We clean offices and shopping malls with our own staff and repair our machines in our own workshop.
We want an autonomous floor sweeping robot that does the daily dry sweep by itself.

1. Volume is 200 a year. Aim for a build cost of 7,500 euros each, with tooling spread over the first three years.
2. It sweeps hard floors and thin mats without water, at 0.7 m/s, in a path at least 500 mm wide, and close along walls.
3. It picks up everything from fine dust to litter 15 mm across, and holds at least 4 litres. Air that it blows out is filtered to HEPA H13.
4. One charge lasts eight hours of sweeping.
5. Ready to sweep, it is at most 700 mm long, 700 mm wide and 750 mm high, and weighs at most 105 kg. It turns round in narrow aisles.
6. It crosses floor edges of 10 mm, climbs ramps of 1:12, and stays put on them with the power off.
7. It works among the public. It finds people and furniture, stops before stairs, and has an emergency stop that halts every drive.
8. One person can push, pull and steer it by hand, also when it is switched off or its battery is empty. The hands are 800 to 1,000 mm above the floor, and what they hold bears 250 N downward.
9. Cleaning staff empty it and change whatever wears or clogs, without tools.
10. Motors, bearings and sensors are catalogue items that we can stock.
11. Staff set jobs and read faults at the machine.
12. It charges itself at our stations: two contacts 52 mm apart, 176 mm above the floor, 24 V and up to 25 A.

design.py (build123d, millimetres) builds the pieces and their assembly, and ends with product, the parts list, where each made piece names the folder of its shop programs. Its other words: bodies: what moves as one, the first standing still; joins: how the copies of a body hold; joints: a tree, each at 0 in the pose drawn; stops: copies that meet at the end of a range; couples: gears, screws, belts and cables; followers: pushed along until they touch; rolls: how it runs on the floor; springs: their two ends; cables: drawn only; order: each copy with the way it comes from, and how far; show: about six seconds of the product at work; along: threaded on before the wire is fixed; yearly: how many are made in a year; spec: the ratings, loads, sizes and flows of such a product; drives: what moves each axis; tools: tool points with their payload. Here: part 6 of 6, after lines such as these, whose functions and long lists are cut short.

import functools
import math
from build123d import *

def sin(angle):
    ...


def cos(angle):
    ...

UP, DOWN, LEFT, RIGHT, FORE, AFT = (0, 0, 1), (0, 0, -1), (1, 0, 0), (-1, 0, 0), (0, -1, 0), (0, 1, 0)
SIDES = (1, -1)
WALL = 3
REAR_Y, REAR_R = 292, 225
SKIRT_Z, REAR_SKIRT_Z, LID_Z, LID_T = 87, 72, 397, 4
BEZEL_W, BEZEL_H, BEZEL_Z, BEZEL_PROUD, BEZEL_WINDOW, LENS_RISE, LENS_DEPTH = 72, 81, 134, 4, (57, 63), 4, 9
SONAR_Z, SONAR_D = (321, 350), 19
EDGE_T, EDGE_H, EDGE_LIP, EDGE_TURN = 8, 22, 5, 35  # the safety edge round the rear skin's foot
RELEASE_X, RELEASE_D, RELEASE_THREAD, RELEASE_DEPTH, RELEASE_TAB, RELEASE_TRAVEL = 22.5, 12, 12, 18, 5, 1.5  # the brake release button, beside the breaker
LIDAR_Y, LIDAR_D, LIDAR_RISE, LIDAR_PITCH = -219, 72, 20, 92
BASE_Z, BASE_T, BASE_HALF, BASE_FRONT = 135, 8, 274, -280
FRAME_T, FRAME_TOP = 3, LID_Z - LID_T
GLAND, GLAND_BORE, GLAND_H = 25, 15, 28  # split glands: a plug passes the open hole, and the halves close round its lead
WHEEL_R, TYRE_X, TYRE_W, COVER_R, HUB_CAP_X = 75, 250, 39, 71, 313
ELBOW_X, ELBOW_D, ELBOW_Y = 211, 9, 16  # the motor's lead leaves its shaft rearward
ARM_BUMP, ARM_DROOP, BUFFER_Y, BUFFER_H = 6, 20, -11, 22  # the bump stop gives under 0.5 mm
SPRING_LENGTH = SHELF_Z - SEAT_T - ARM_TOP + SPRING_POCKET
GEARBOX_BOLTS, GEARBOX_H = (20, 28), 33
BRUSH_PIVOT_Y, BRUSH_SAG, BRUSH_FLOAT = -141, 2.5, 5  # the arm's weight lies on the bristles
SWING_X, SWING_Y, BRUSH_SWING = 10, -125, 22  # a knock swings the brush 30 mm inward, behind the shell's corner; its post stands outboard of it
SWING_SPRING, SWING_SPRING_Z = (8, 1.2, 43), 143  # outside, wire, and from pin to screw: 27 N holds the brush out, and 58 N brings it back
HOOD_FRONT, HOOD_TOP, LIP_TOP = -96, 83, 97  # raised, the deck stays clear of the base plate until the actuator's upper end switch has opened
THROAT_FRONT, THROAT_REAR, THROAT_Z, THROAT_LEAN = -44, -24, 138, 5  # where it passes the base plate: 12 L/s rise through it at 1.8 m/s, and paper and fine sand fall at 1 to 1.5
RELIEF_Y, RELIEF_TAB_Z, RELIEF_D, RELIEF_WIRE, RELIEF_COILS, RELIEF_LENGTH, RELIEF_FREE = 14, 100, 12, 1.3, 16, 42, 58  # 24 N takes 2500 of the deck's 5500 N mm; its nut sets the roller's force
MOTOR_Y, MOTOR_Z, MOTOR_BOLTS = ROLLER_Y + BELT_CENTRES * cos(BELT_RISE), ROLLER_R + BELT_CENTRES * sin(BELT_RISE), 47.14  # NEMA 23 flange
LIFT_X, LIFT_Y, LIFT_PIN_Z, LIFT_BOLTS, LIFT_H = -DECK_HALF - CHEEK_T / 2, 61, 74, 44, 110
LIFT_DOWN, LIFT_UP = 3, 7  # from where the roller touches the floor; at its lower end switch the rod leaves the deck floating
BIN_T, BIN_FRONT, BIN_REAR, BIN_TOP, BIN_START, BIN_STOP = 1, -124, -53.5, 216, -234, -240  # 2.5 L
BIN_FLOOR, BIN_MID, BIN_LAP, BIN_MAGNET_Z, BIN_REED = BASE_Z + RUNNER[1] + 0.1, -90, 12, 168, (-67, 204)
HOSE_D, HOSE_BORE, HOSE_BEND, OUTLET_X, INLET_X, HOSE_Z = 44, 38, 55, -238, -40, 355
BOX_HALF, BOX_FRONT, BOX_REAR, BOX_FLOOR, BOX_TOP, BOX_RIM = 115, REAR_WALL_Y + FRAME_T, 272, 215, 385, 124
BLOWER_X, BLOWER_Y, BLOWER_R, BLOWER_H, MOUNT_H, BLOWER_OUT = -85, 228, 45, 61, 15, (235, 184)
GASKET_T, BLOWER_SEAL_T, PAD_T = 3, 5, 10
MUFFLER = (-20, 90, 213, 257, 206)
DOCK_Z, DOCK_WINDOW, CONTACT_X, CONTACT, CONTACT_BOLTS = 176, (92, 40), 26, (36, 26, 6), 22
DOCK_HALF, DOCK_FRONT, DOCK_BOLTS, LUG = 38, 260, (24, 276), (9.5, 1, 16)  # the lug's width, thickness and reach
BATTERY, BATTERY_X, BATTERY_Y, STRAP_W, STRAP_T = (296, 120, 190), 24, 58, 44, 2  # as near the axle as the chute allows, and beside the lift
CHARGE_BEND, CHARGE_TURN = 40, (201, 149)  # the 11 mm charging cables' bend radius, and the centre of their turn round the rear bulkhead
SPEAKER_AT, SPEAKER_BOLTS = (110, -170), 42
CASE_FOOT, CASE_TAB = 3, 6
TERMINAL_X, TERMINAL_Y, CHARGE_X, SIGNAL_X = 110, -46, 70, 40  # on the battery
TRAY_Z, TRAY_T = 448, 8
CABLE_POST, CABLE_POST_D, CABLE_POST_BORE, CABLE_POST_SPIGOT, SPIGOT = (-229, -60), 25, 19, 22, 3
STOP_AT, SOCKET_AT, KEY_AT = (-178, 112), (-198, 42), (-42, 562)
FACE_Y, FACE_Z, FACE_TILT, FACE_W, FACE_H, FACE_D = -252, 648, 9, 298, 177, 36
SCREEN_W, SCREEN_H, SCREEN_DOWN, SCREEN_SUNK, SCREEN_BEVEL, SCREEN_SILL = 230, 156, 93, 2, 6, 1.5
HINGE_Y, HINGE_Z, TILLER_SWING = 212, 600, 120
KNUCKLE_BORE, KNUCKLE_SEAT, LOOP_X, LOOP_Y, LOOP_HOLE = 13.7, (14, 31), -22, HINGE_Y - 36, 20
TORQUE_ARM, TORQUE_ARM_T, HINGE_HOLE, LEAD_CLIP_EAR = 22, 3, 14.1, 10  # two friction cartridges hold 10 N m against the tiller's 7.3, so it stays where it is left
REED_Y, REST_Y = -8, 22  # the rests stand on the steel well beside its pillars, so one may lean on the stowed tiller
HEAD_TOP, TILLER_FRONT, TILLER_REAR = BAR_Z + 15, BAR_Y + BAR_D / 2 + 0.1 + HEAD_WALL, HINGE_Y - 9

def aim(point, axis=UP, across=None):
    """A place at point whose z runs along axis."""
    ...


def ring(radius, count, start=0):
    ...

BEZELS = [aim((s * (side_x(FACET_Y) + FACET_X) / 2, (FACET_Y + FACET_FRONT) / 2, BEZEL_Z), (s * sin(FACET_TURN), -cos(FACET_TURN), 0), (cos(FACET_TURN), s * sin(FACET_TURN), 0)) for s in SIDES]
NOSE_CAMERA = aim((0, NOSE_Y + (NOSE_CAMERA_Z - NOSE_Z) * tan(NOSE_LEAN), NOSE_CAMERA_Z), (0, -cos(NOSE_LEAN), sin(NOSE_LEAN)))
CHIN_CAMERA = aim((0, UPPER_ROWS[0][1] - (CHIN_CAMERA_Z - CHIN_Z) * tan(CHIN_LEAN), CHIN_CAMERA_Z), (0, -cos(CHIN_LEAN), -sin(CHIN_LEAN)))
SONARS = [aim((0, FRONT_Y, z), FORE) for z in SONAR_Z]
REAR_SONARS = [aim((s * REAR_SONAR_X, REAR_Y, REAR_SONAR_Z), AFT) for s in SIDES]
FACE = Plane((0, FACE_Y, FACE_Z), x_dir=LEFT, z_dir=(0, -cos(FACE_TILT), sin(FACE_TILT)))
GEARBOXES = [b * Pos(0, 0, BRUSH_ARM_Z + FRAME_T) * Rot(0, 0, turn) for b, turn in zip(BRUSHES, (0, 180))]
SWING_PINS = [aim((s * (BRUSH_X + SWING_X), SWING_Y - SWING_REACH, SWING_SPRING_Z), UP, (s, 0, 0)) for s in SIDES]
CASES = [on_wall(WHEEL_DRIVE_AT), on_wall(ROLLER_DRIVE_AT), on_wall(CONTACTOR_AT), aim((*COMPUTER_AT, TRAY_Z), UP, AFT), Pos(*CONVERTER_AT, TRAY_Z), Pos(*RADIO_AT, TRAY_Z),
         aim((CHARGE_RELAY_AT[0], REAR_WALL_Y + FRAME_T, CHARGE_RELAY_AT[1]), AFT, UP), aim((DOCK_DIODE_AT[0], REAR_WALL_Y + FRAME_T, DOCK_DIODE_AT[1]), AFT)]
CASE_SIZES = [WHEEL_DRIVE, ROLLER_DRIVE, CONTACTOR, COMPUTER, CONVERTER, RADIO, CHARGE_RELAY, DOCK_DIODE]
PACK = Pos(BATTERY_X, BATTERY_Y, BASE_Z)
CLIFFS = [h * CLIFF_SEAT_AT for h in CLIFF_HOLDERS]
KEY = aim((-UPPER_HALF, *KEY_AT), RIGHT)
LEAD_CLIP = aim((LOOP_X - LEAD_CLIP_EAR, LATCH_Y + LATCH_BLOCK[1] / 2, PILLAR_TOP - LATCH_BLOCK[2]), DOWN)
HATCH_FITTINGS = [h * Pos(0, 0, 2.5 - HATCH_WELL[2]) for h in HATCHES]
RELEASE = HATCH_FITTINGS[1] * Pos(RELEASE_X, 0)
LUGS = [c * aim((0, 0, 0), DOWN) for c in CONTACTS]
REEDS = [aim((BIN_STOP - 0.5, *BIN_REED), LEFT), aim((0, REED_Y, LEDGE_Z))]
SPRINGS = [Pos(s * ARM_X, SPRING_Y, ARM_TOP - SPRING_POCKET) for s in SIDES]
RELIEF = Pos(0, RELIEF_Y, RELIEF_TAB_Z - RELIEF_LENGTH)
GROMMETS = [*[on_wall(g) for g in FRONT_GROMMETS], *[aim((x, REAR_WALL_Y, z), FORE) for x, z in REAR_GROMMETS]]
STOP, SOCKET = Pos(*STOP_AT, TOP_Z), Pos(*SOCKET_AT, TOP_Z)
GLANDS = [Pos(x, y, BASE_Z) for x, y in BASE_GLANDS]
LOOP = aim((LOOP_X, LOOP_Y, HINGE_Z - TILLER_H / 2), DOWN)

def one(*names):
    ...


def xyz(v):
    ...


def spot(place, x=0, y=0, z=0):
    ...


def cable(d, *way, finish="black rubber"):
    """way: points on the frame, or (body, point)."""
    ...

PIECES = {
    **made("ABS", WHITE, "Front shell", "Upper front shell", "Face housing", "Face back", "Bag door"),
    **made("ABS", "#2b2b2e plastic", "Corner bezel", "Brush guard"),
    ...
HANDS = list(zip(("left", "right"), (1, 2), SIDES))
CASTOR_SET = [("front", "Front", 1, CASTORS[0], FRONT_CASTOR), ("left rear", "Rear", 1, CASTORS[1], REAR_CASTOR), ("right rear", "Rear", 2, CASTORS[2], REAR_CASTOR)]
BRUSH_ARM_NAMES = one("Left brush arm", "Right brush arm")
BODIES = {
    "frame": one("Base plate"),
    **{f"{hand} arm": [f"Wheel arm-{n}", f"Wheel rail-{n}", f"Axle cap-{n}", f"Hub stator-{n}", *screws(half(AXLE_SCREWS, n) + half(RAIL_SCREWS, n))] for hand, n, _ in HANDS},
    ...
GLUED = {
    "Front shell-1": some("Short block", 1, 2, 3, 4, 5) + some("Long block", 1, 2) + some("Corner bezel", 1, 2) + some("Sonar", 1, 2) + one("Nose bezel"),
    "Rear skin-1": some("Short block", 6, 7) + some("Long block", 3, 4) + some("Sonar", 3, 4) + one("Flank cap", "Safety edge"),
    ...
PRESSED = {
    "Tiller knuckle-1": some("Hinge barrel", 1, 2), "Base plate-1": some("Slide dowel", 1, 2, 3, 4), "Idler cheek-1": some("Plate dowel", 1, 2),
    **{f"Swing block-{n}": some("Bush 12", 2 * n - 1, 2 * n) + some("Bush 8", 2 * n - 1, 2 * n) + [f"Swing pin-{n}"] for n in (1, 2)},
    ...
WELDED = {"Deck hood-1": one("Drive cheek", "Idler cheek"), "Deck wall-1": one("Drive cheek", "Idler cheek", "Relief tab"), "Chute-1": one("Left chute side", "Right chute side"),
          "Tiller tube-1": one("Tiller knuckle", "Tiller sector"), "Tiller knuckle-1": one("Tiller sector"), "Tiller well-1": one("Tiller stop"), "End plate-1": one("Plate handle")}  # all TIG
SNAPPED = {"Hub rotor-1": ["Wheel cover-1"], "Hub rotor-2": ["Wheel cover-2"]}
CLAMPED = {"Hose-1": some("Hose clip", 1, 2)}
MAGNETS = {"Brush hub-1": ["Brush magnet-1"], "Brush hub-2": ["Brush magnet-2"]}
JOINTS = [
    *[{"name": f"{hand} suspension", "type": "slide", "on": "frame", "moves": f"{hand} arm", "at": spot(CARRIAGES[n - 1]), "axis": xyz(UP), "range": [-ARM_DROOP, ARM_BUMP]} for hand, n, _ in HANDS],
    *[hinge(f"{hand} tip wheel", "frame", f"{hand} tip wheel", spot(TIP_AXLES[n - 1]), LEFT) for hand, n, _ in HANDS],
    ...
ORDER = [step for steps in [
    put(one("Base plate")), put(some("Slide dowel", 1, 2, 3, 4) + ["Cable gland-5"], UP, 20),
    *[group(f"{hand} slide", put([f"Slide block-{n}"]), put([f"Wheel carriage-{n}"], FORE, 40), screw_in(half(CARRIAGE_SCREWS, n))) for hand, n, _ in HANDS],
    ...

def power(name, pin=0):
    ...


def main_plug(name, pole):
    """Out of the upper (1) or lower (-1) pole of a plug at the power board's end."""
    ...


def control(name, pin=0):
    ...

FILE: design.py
def unit(n, k, side=1):
    """Into socket k of cased unit n."""
    w, length, h = CASE_SIZES[n]
    return [spot(CASES[n], k * (w - 4 * CASE_TAB) / 4, side * (length / 2 + out), h / 2 + out / 4) for out in (15, 0)]


def through(n, k):
    """Rearward through grommet n, at the k-th of seven places round it, or in its middle."""
    return [spot(GROMMETS[n], *[*ring(7.5, 7), (0, 0)][k], z) for z in (16, -14)]


def up_post(k):
    x, y = [*ring(5.5, 5), (0, 0)][k]
    return [(CABLE_POST[0] + x, CABLE_POST[1] + y, z) for z in (FRAME_TOP - 14, FRAME_TOP, TRAY_Z, TRAY_Z + 14)]


def gland(n, k):
    """Down through gland n, at the k-th of three places in it."""
    return [spot(GLANDS[n], *ring(4, 3, 90)[k], z) for z in (GLAND_H + 18, GLAND_H, -BASE_T, -BASE_T - 6)]


def on_battery(x, rise):
    return [spot(PACK, x, TERMINAL_Y, BATTERY[2] + z) for z in (rise + 18, rise)]


def round_bulkhead(k):
    """Rearward round the rear bulkhead's left edge in a wide bend, into socket k of the charge relay."""
    socket = unit(6, k)[-1]
    return [*[(CHARGE_TURN[0] + CHARGE_BEND * cos(turn), CHARGE_TURN[1] + CHARGE_BEND * sin(turn), socket[2]) for turn in range(-30, 91, 30)], socket]


def bend_out(place, angle):
    """A charging cable that leaves a socket along its z, and bends toward its x."""
    return [spot(place, CHARGE_BEND * (1 - cos(turn)), 0, CHARGE_BEND * sin(turn)) for turn in range(0, angle + 1, 15)]


def hub_lead(n):
    """From its gland, in a slack loop and along the arm, to the elbow on the motor's shaft."""
    hand, _, s = HANDS[n]
    return [*gland(n, 0), (s * 196, 112, 92), (s * 204, 100, 66), *[(f"{hand} arm", (s * ELBOW_X, y, z)) for y, z in ((72, 66), (40, WHEEL_R), (ELBOW_Y, WHEEL_R))]]


def to_cliff(n, s):
    return [spot(CLIFFS[n], s * x, 0, 7.5) for x in (28, 11)]


def from_lug(k):
    """Up from a dock contact, and round under the bag box."""
    x, y = spot(LUGS[k], 0, 0, 3)[:2]
    return [(x, y, DOCK_Z + LUG[2]), (x + 5, y - 1, 203), (x + 22, y - 4, 207 - 6 * k), (100, 272 - 6 * k, 204), (138, 245 - 6 * k, 218)]


def to_stern(k):
    """From the control board, over the battery and down through the middle gland."""
    x = spot(GLANDS[4], *ring(4, 3, 90)[k])[0]
    return [(-8 + x, -176, 275), *through(3, (0, 2, 1)[k]), (x, -50, 290), (x, -10, 340), (x, 60, 340), (x, 125, 338), (x, 144, 290), *gland(4, k)]


RED, BLUE = "red rubber", "blue rubber"
BREAKER_END = spot(HATCH_FITTINGS[1], 0, 0, -34)

# Rails
#   Battery, 25.6 V, 1280 Wh: plus through the 50 A breaker in the right hatch to the power board, in 10 mm2 on a shrouded, keyed XT90.
#     Its management board reports charge, current and temperature to the control board on CAN.
#   Charging, 25 A in 6 mm2: the dock contacts and the left hatch's socket each have their own 30 A fuse and relay. An ideal diode behind the plus contact
#     keeps the battery off both contacts, even if their relay welds. The control board closes it once it measures the dock's pilot voltage on them, and
#     opens it before the robot leaves; the charger's plug closes the other by its third pin.
#   Motor rail, 24 V 40 A: from the power board through the contactor and back in 10 mm2 on a second XT90, fused for the wheel drive (30 A, XT60, 4 mm2; it draws 11 A at
#     rated torque and 25 A at peak), the roller driver (10 A), the blower (10 A) and the control board's motor side (5 A: both brush motors on MOSFETs
#     with shunts that find a jam, the lift actuator on an H-bridge, both brakes). A relay charges it from the logic rail through 27 ohm, and opens again once the contactor has closed.
#   Logic rail, 24 V: the control board (5 A; it makes 5 V for rangers, four sonars, six cliff sensors and the dock receiver, each on an input of its own,
#     and 3.3 V for the reed switches and the safety edge) and the converter (5 A). The key turns both regulators on; with the key off they stay on only until the
#     computer has shut down or the charge has ended.
#   12 V 8 A: from the converter to the computer, which feeds and reads the lidar, both cameras, router, speaker, service socket and, on one USB-C lead, the screen.
#   The hub motors' cables carry phases and encoder to the wheel drive and the brake pair on to the control board, the roller motor's phases and Hall sensors;
#     wheel drive, battery and computer are on CAN.
#   The brush motors are alike, each with its plus lead on way 1 of its plug, and so fed they turn clockwise seen from above. The right one's socket has its poles
#     the other way round and a third way as a key, so the front edges of both brushes sweep inward.
#   Stop, in two channels: the key and one contact of the button feed the coils of contactor and precharge relay, and nothing else. The key and the other contact enable
#     the wheel drive and the gate that passes the signals for contactor, brakes, roller, brushes, lift and blower. Either one stops every drive and lets both brakes close.
#     The control board watches both channels and the motor rail, and finds a welded contactor.
#   Brake release: the button in the right hatch puts both brakes on the battery through a relay, with the key off, the stop pressed or the computer dead, and bars the drives.
#     The robot shuts down with a tenth of its charge left, 2 h of release. With no battery at all, the two droop nuts wind the tyres off the floor, and it rolls on its castors.
#   Reverse, only to dock: 0.1 m/s and 100 N at most, while both rear sonars see nothing but the dock; the safety edge stops it within its 5 mm of give.
#   Mean draw while it sweeps, in W: roller 39 at 1200 rpm, blower 35, computer and sensors 30 (27 through the converter), wheels 20, side brushes 10, control board 2,
#     brakes 5.6 (pulled in at 24 V and held at 8) and contactor 1.1 (held at half voltage). That is 143 W, or 8 h with a tenth kept; the motors' ratings are for mats, ramps and spot cleaning.
CABLES = [
    cable(6.5, *on_battery(-TERMINAL_X, 10)[::-1], (-120, 8, 368), (-168, 10, 322), (-196, 14, 305), BREAKER_END, finish=RED),
    cable(6.5, BREAKER_END, (-196, 4, 296), (-192, -60, 276), *through(0, 0)[::-1], (-208, -178, 284), (-242, -172, 312), (-234, -151, 335), *main_plug("battery", 1)[::-1], finish=RED),
    cable(6.5, *on_battery(TERMINAL_X, 10)[::-1], (112, -14, 364), (20, -70, 310), *through(1, 0)[::-1], (-60, -196, 312), (-190, -198, 322), (-228, -174, 326), *main_plug("battery", -1)[::-1]),
    cable(3, *on_battery(SIGNAL_X, 8)[::-1], (54, -10, 357), (5, -70, 316), *through(1, 7)[::-1], (90, -190, 300), *control("battery")[::-1], finish=BLUE),
    cable(5, *from_lug(0), (132, 206, 228), *unit(7, -1, -1), finish=RED),
    cable(5, *unit(7, 1, -1)[::-1], (146, 204, 232), (124, 204, 262), (120, 200, 286), *unit(6, -1, -1), finish=RED),
    cable(5, *from_lug(1), (140, 214, 288), *unit(6, 0, -1)),
    cable(11, *round_bulkhead(1)[::-1], (206, 94, 348), (166, 58, 368), *bend_out(aim(on_battery(CHARGE_X, 8)[-1]) * Rot(0, 0, 30), 90)[::-1]),
    cable(11, *bend_out(HATCH_FITTINGS[0] * aim((0, 0, -24), DOWN), 120), *round_bulkhead(0)),
    cable(3, *control("charge"), (200, -178, 320), *through(2, 1), (200, 40, 262), (224, 150, 284), (226, 178, 288), *unit(6, -1), finish=BLUE),
    cable(2, *control("charge", 3), (204, -178, 322), *through(2, 2), (196, 40, 256), (184, 124, 246), *through(5, 2), (152, 202, 226), *unit(7, 0, -1), finish=BLUE),  # senses the contacts, ahead of the diode
    cable(3, (0, REAR_Y - 13, DOCK_Z), (0, 268, DOCK_Z), (14, 262, DOCK_Z + 4), (100, 262, 182), (160, 226, 205), *through(5, 5)[::-1], (184, 122, 236), (190, 40, 250), (215, -70, 268), *through(2, 0)[::-1], (185, -178, 335),
          *control("dock")[::-1], finish=BLUE),
    *[cable(6.5, *main_plug("contactor", pole), (-2, -172, 332 + 5 * pole), (30, -204 - 8 * k, 318), (120, -200 - 8 * k, 285), (170 + 14 * k, -176, 266), *unit(2, k - 1), finish=RED) for k, pole in enumerate(SIDES)],
    cable(3, *control("coil"), (180, -178, 325), (198, -172, 262), *unit(2, 1), finish=BLUE),
    *[cable(4.5, *power("wheels", 7.2 * k - 3.6), (-160 + 7 * k, -180, 280), *unit(0, -1), finish=finish) for k, finish in enumerate(("black rubber", RED))],
    cable(5, *power("roller"), (-60, -184, 276), (25, -165, 262), *unit(1, -1)),
    cable(4, *power("brushes"), (40, -190, 280), (115, -186, 278), *control("brushes")[::-1], finish=RED),
    cable(4, *power("logic"), (-5, -184, 366), *control("logic")[::-1], finish=RED),
    cable(3, *control("wheels"), (0, -182, 252), (-80, -185, 200), (-100, -172, 148), *unit(0, 1, -1), finish=BLUE),
    cable(3, *control("roller"), (58, -170, 256), *unit(1, 0), finish=BLUE),
    cable(6, *unit(0, 1)[::-1], (-50, -172, 282), *through(1, 1), (110, -80, 286), (190, -24, 278), (197, 92, 222), *hub_lead(0)),
    cable(6, *unit(0, 0)[::-1], (-165, -180, 272), *through(0, 1), (-203, -62, 262), (-204, 30, 240), (-198, 92, 215), *hub_lead(1)),
    *[cable(3, *control(f"{hand} brake"), (120, -184, 258 - 4 * n), (-30, -190, 268 - 4 * n), (-34 - 30 * n, -172, 278), *unit(0, 2 - n), finish=RED) for hand, n, _ in HANDS],
    cable(3, *control("release"), (130, -190, 260), (10, -180, 256), *through(3, 4), (-100, -60, 275), (-200, -16, 298), *[spot(RELEASE, 0, 0, -RELEASE_DEPTH - z) for z in (15, RELEASE_TAB - 2)], finish=RED),
    cable(6, *unit(1, 1)[::-1], (140, -172, 262), (205, -172, 268), *through(2, 3), (208, -40, 250), (190, 80, 212), *gland(0, 1), (188, 104, 84), (168, 106, 60),
          *[("deck", (x, MOTOR_Y + y, MOTOR_Z)) for x, y in ((136, 56), (116, 44), (115, 28))]),
    # Each brush motor's lead hangs in a bow that follows the swing
    *[cable(4, *control(f"{hand} brush"), (s * 66, -198, 230), *gland(1 + n, 1 + (s > 0)), (s * 62, -186, 92), (s * 62, -196, 68), (s * 80, -208, 80),
            *[(f"{hand} brush arm", spot(GEARBOXES[n - 1], x, 0, GEARBOX_H / 2)) for x in (-110, -94.5)]) for hand, n, s in HANDS],
    *[cable(3, *control(f"{hand} cliff"), (s * 62, -206, 230), *gland(1 + n, 1 + (s < 0)), (s * 62, -205, 110), (s * 54, -250, 110), *to_cliff(n - 1, -s), finish=BLUE) for hand, n, s in HANDS],
    *[cable(3, *control(f"{hand} cliff"), (s * 190, -194, 275), (s * 238, -182, 190), (s * 254, -190, 128), *to_cliff(1 + n, -s), finish=BLUE) for hand, n, s in HANDS],
    *[cable(3, *control("rear cliff", 2 * s), (s * 150, -182, 285), *through(1 + s, 6 if s > 0 else 3), (s * 210, -40, 240), (s * 202, 86, 205), *gland(n - 1, 2), (s * 186, 128, 108), (s * 150, 146, 94), (s * 100, 170, 112),
            (s * 78, 228, 116), *to_cliff(3 + n, s), finish=BLUE) for _, n, s in HANDS],
    *[cable(3, *control("rear sonars", s), *to_stern(3 - n), (s * 14, 175, 108), *[spot(REAR_SONARS[n - 1], 0, 0, z) for z in (-45, -18)], finish=BLUE) for _, n, s in HANDS],
    cable(3, *control("edge"), (70, -186, 330), *to_stern(0), (0, 180, 104), (0, REAR_Y - 24, REAR_SKIRT_Z), (0, REAR_Y - WALL, REAR_SKIRT_Z - EDGE_LIP / 2), finish=BLUE),
    # Service loops: the front shell comes 300 mm forward with its sensors plugged in, and a hand then reaches their plugs and the fuses
    *[cable(3, *control(f"{hand} ranger"), (70 + s * 80, -222, 320), (s * 70, -244, 250), (s * 84, -246, 160), (s * 118, -238, 175), (s * 140, -228, 255), (s * 180, -210, 250), (s * 205, -206, 175),
            spot(BEZELS[n - 1], 0, 12, -33), spot(BEZELS[n - 1], 0, LENS_RISE, -LENS_DEPTH - 11), finish=BLUE) for hand, n, s in HANDS],
    *[cable(3, *control("sonars"), (24 + x, -218, 335), (30 + x, -226, 180), (28 + x, -240, 155), (22 + x, -254, 180), (8 + x, -246, z - 22), spot(p, 0, 0, -35), spot(p, 0, 0, -18), finish=BLUE)
      for p, z, x in zip(SONARS, SONAR_Z, (0, 6))],
    cable(3.5, spot(NOSE_CAMERA, 0, 0, -9.2), (0, -292, 122), (0, -284, 150), (-14, -270, 260), (-40, -266, 285), (-60, -262, 255), (-56, -256, 170), (-90, -222, 152), (-140, -204, 200), (-195, -186, 262),
          *through(0, 6), (-198, -54, 280), (-226, -46, 345), *up_post(4), (-190, -80, 505), (170, -75, 520), (232, -35, 495), *unit(3, -1, -1)),
    *[cable(1.5, *control("bin", 2 * k - 1), (0, -205, 330 + 3 * k), (-190, -190, 285 + 3 * k), *through(0, 4 + 3 * k), (-235, -119, 272 + 3 * k), (-267, -104, 255 + 3 * k), (-266, BIN_REED[0] - 2 + 4 * k, 226),
            (BIN_STOP - 12.5, BIN_REED[0] - 2 + 4 * k, BIN_REED[1]), finish=BLUE) for k in (0, 1)],
    cable(4, *control("lift"), (40, -178, 290), *through(1, 2), (-90, -45, 295), (LIFT_X + 4, 30, 290), (LIFT_X, LIFT_Y - 2, 268), (LIFT_X, LIFT_Y, BASE_Z + LIFT_H)),
    *[cable(d, *start, (x, -178, 305), *through(1, 3 + k), (-90, -50 + 8 * k, 282), (-186, 15, 280 + 7 * k), (-184, 100, 270 + 7 * k), *through(4, 3 * k), (-152, 226, 190), (BLOWER_X - BLOWER_R, BLOWER_Y + 8 * k, 164), finish=finish)
      for k, d, start, x, finish in ((0, 5, power("blower"), -45, "black rubber"), (1, 3, control("blower"), 45, BLUE))],
    cable(5, *power("converter"), (-170, -196, 305), *through(0, 2), (-203, -58, 288), (-222, -52, 345), *up_post(0), (-195, -52, 477), *unit(4, -1, -1), finish=RED),
    cable(2, *control("wake"), (20, -190, 310), (-16, -176, 272), *through(3, 3), (-100, -62, 290), (-212, -54, 330), *up_post(5), (-190, -58, 484), *unit(4, 0, -1), finish=BLUE),
    cable(4, *control("computer"), (25, -176, 325), *through(1, 5), (-100, -56, 305), (-215, -46, 335), *up_post(1), (-190, -66, 493), (20, -45, 495), *unit(3, -1), finish=BLUE),
    cable(4, *control("stop"), (30, -182, 325), *through(1, 6), (-100, -50, 312), (-220, -42, 340), *up_post(2), (-222, -50, 520), (-222, KEY_AT[0], 555), spot(KEY, 0, 0, -26), finish=RED),
    cable(4, spot(KEY, 0, 0, -26), (-220, -30, 556), (-185, 70, 540), spot(STOP, 0, -4, -62), spot(STOP, 0, -4, -47), finish=RED),
    cable(3, spot(STOP, 0, 4, -47), spot(STOP, 0, 4, -62), (-90, 10, 535), (0, REED_Y, 545), spot(REEDS[1], 0, 0, -12), finish=BLUE),
    cable(4, (0, LIDAR_Y, FRAME_TOP - 24), (-8, LIDAR_Y, 350), (-140, -205, 300), (-195, -182, 272), *through(0, 5), (-205, -56, 280), (-230, -50, 345), *up_post(3), (-190, -74, 499), (20, -20, 501), *unit(3, 0)),
    cable(4, *unit(4, 1, 1)[::-1], (-60, 85, 475), (40, 70, 475), *unit(3, 1), finish=RED),
    cable(4, *unit(5, 0)[::-1], (-60, -80, 483), (40, -40, 479), *unit(3, -1)),
    cable(3.5, spot(CHIN_CAMERA, 0, 0, -9.2), (0, -290, 454), (0, -255, 455), (40, -200, 463), (55, -60, 475), *unit(3, -1)),
    cable(3, (*SPEAKER_AT, TRAY_Z + 32), (SPEAKER_AT[0] + 15, SPEAKER_AT[1] + 10, 500), (225, -70, 505), (238, 0, 485), *unit(3, 0, -1)),
    cable(4, spot(SOCKET, 0, 0, -14), spot(SOCKET, 0, 0, -45), (-100, 10, 520), (30, 12, 495), *unit(3, 0)),
    # The screen's loop is 230 mm long; with the tiller raised it needs 185
    cable(5, *unit(3, 1)[::-1], (20, 65, 495), (LOOP_X, 92, 522), *[spot(LEAD_CLIP, LEAD_CLIP_EAR, y, 3.3) for y in (8, -8)],
          *[(LOOP_X, y, z) for y, z in ((168, 516), (200, 492), (234, 498), (242, 528), (215, 549), (185, 556))], *[("tiller", spot(LOOP, 0, 0, z)) for z in (8, -4)],
          ("tiller", (LOOP_X, LOOP_Y - 24, HINGE_Z + 2)), ("tiller", (0, TILLER_FRONT, HINGE_Z - 2)), ("tiller", (0, FACE_Y + 45, HINGE_Z - 2)), ("tiller", spot(Location(FACE), 0, -54, -SCREEN_SUNK - 9))),
]

product = {
    "name": "Waterless autonomous floor sweeper",
    "yearly": 200,
    "pieces": PIECES,
    "bodies": BODIES,
    "joins": [[copy, host, how] for how, pairs in (("glue", GLUED), ("press", PRESSED), ("weld", WELDED), ("snap", SNAPPED), ("clamp", CLAMPED), ("magnet", MAGNETS)) for host, copies in pairs.items() for copy in copies],
    "joints": JOINTS,
    "stops": [
        *[{"joint": f"{hand} suspension", "at": at, "between": [f"Wheel arm-{n}", f"{stop}-{n}"]} for hand, n, _ in HANDS for at, stop in ((-ARM_DROOP, "Droop washer"), (ARM_BUMP, "Buffer"))],
        *[{"joint": f"{hand} brush float", "at": at, "between": [BRUSH_ARM_NAMES[n - 1], "Base plate-1"]} for hand, n, _ in HANDS for at in (-BRUSH_SAG, BRUSH_FLOAT)],
        *[{"joint": f"{hand} brush swing", "at": at, "between": [f"Swing pin-{n}", "Base plate-1"]} for hand, n, _ in HANDS for at in (0, BRUSH_SWING)],
        {"joint": "tiller", "at": 0, "between": one("Tiller tube", "Tiller rest")},
        {"joint": "tiller", "at": TILLER_SWING, "between": one("Tiller tube", "Tiller stop")},
        {"joint": "bin", "at": 0, "between": one("Bin end", "Tunnel end")},
    ],
    "couples": [{"follows": "roller rotor", "drive": "roller", "between": one("Motor pulley", "Roller pulley"), "belt": "Belt-1"}],
    "followers": [{"joint": "deck", "between": one("Idler cheek", "Lift pin"), "toward": -1}, {"joint": "latch", "between": one("Latch pin", "Tiller sector"), "toward": 1}],
    "springs": [*[{"copy": f"Wheel spring-{n}", "from": [f"{hand} arm", spot(SPRINGS[n - 1])], "to": ["frame", spot(SPRINGS[n - 1], 0, 0, SPRING_LENGTH)]} for hand, n, _ in HANDS],
                *[{"copy": f"Swing spring-{n}", "from": [f"{hand} swing block", spot(SWING_PINS[n - 1])], "to": ["frame", spot(SWING_PINS[n - 1], SWING_SPRING[2])]} for hand, n, _ in HANDS],
                {"copy": "Relief spring-1", "from": ["frame", spot(RELIEF)], "to": ["deck", spot(RELIEF, 0, 0, RELIEF_LENGTH)]}],
    "rolls": {"along": xyz(FORE), "wheels": [*[[f"{hand} wheel", f"Tyre-{n}"] for hand, n, _ in HANDS], *[[f"{where} castor", f"{kind} castor wheel-{n}"] for where, kind, n, _, _ in CASTOR_SET]]},
    "drives": [
        *[{"joint": f"{hand} wheel", "by": [f"Hub stator-{n}", f"Hub rotor-{n}"], "rated": 8, "peak": 16, "speed": 535, "brake": True} for hand, n, _ in HANDS],  # 0.7 m/s
        *[{"joint": f"{hand} brush", "by": [f"Brush motor-{n}", f"Brush motor shaft-{n}"], "rated": 0.65, "peak": 1.3, "speed": 600} for hand, n, _ in HANDS],
        {"joint": "roller", "by": one("Roller motor", "Roller motor rotor"), "rated": 0.75, "peak": 2, "speed": 8400},
        {"joint": "lift", "by": one("Lift actuator", "Lift rod"), "rated": 200, "peak": 300, "speed": 10, "brake": True},
        {"joint": "blower", "by": one("Blower", "Impeller"), "rated": 0.042, "peak": 0.06, "speed": 180000},
    ],
    "tools": [{"on": "Bin trough-1", "at": [0, BIN_MID, BIN_MAGNET_Z], "payload_kg": 2}],
    "cables": CABLES,
    "order": ORDER,
    "show": [
        {"move": {"lift": LIFT_UP}, "seconds": 0.8},
        {"move": {"lift": 0, "left brush": 240, "right brush": 240, "roller": 360, "blower": 720}, "seconds": 0.8},
        {"move": {"roll": 700, "left brush": 1440, "right brush": 1440, "roller": 2880, "blower": 5760}, "seconds": 2.6, "steady": True},
        {"move": {"lift": LIFT_UP, "tiller": TILLER_SWING}, "seconds": 1.3},
        {"move": {"bin": 300}, "seconds": 0.8},
        {"move": {"bin": 0, "tiller": 0, "lift": 0}, "seconds": 1.2},
    ],
    "spec": {"size": [None, 615, 650], "grams": 93800, "volts": 24, "watts": 150, "run_hours": 8,
             "loads": [{"on": "Handlebar-1", "newtons": 250, "way": xyz(DOWN)}],
             "flows": [{"of": "air", "in": [0, (THROAT_FRONT + THROAT_REAR) / 2, HOOD_TOP + 15], "out": [INLET_X, BOX_FRONT + 30, HOSE_Z], "bore": 14},  # from the roller, over the bin, into the bag
                       {"of": "air", "in": [BLOWER_X, BLOWER_Y, BOX_FLOOR + 1], "out": [MUFFLER[1] - 20, BLOWER_OUT[0], BASE_Z + PAD_T + 10], "bore": 14}],  # from the filter to the exhaust pad
             "work": [{"drive": "lift", "by": "motor", "out": "deck", "travel": 9.8, "newtons": 7000, "rated": 200}]},  # the deck's weight about its pivot and a quarter more, in N mm
}
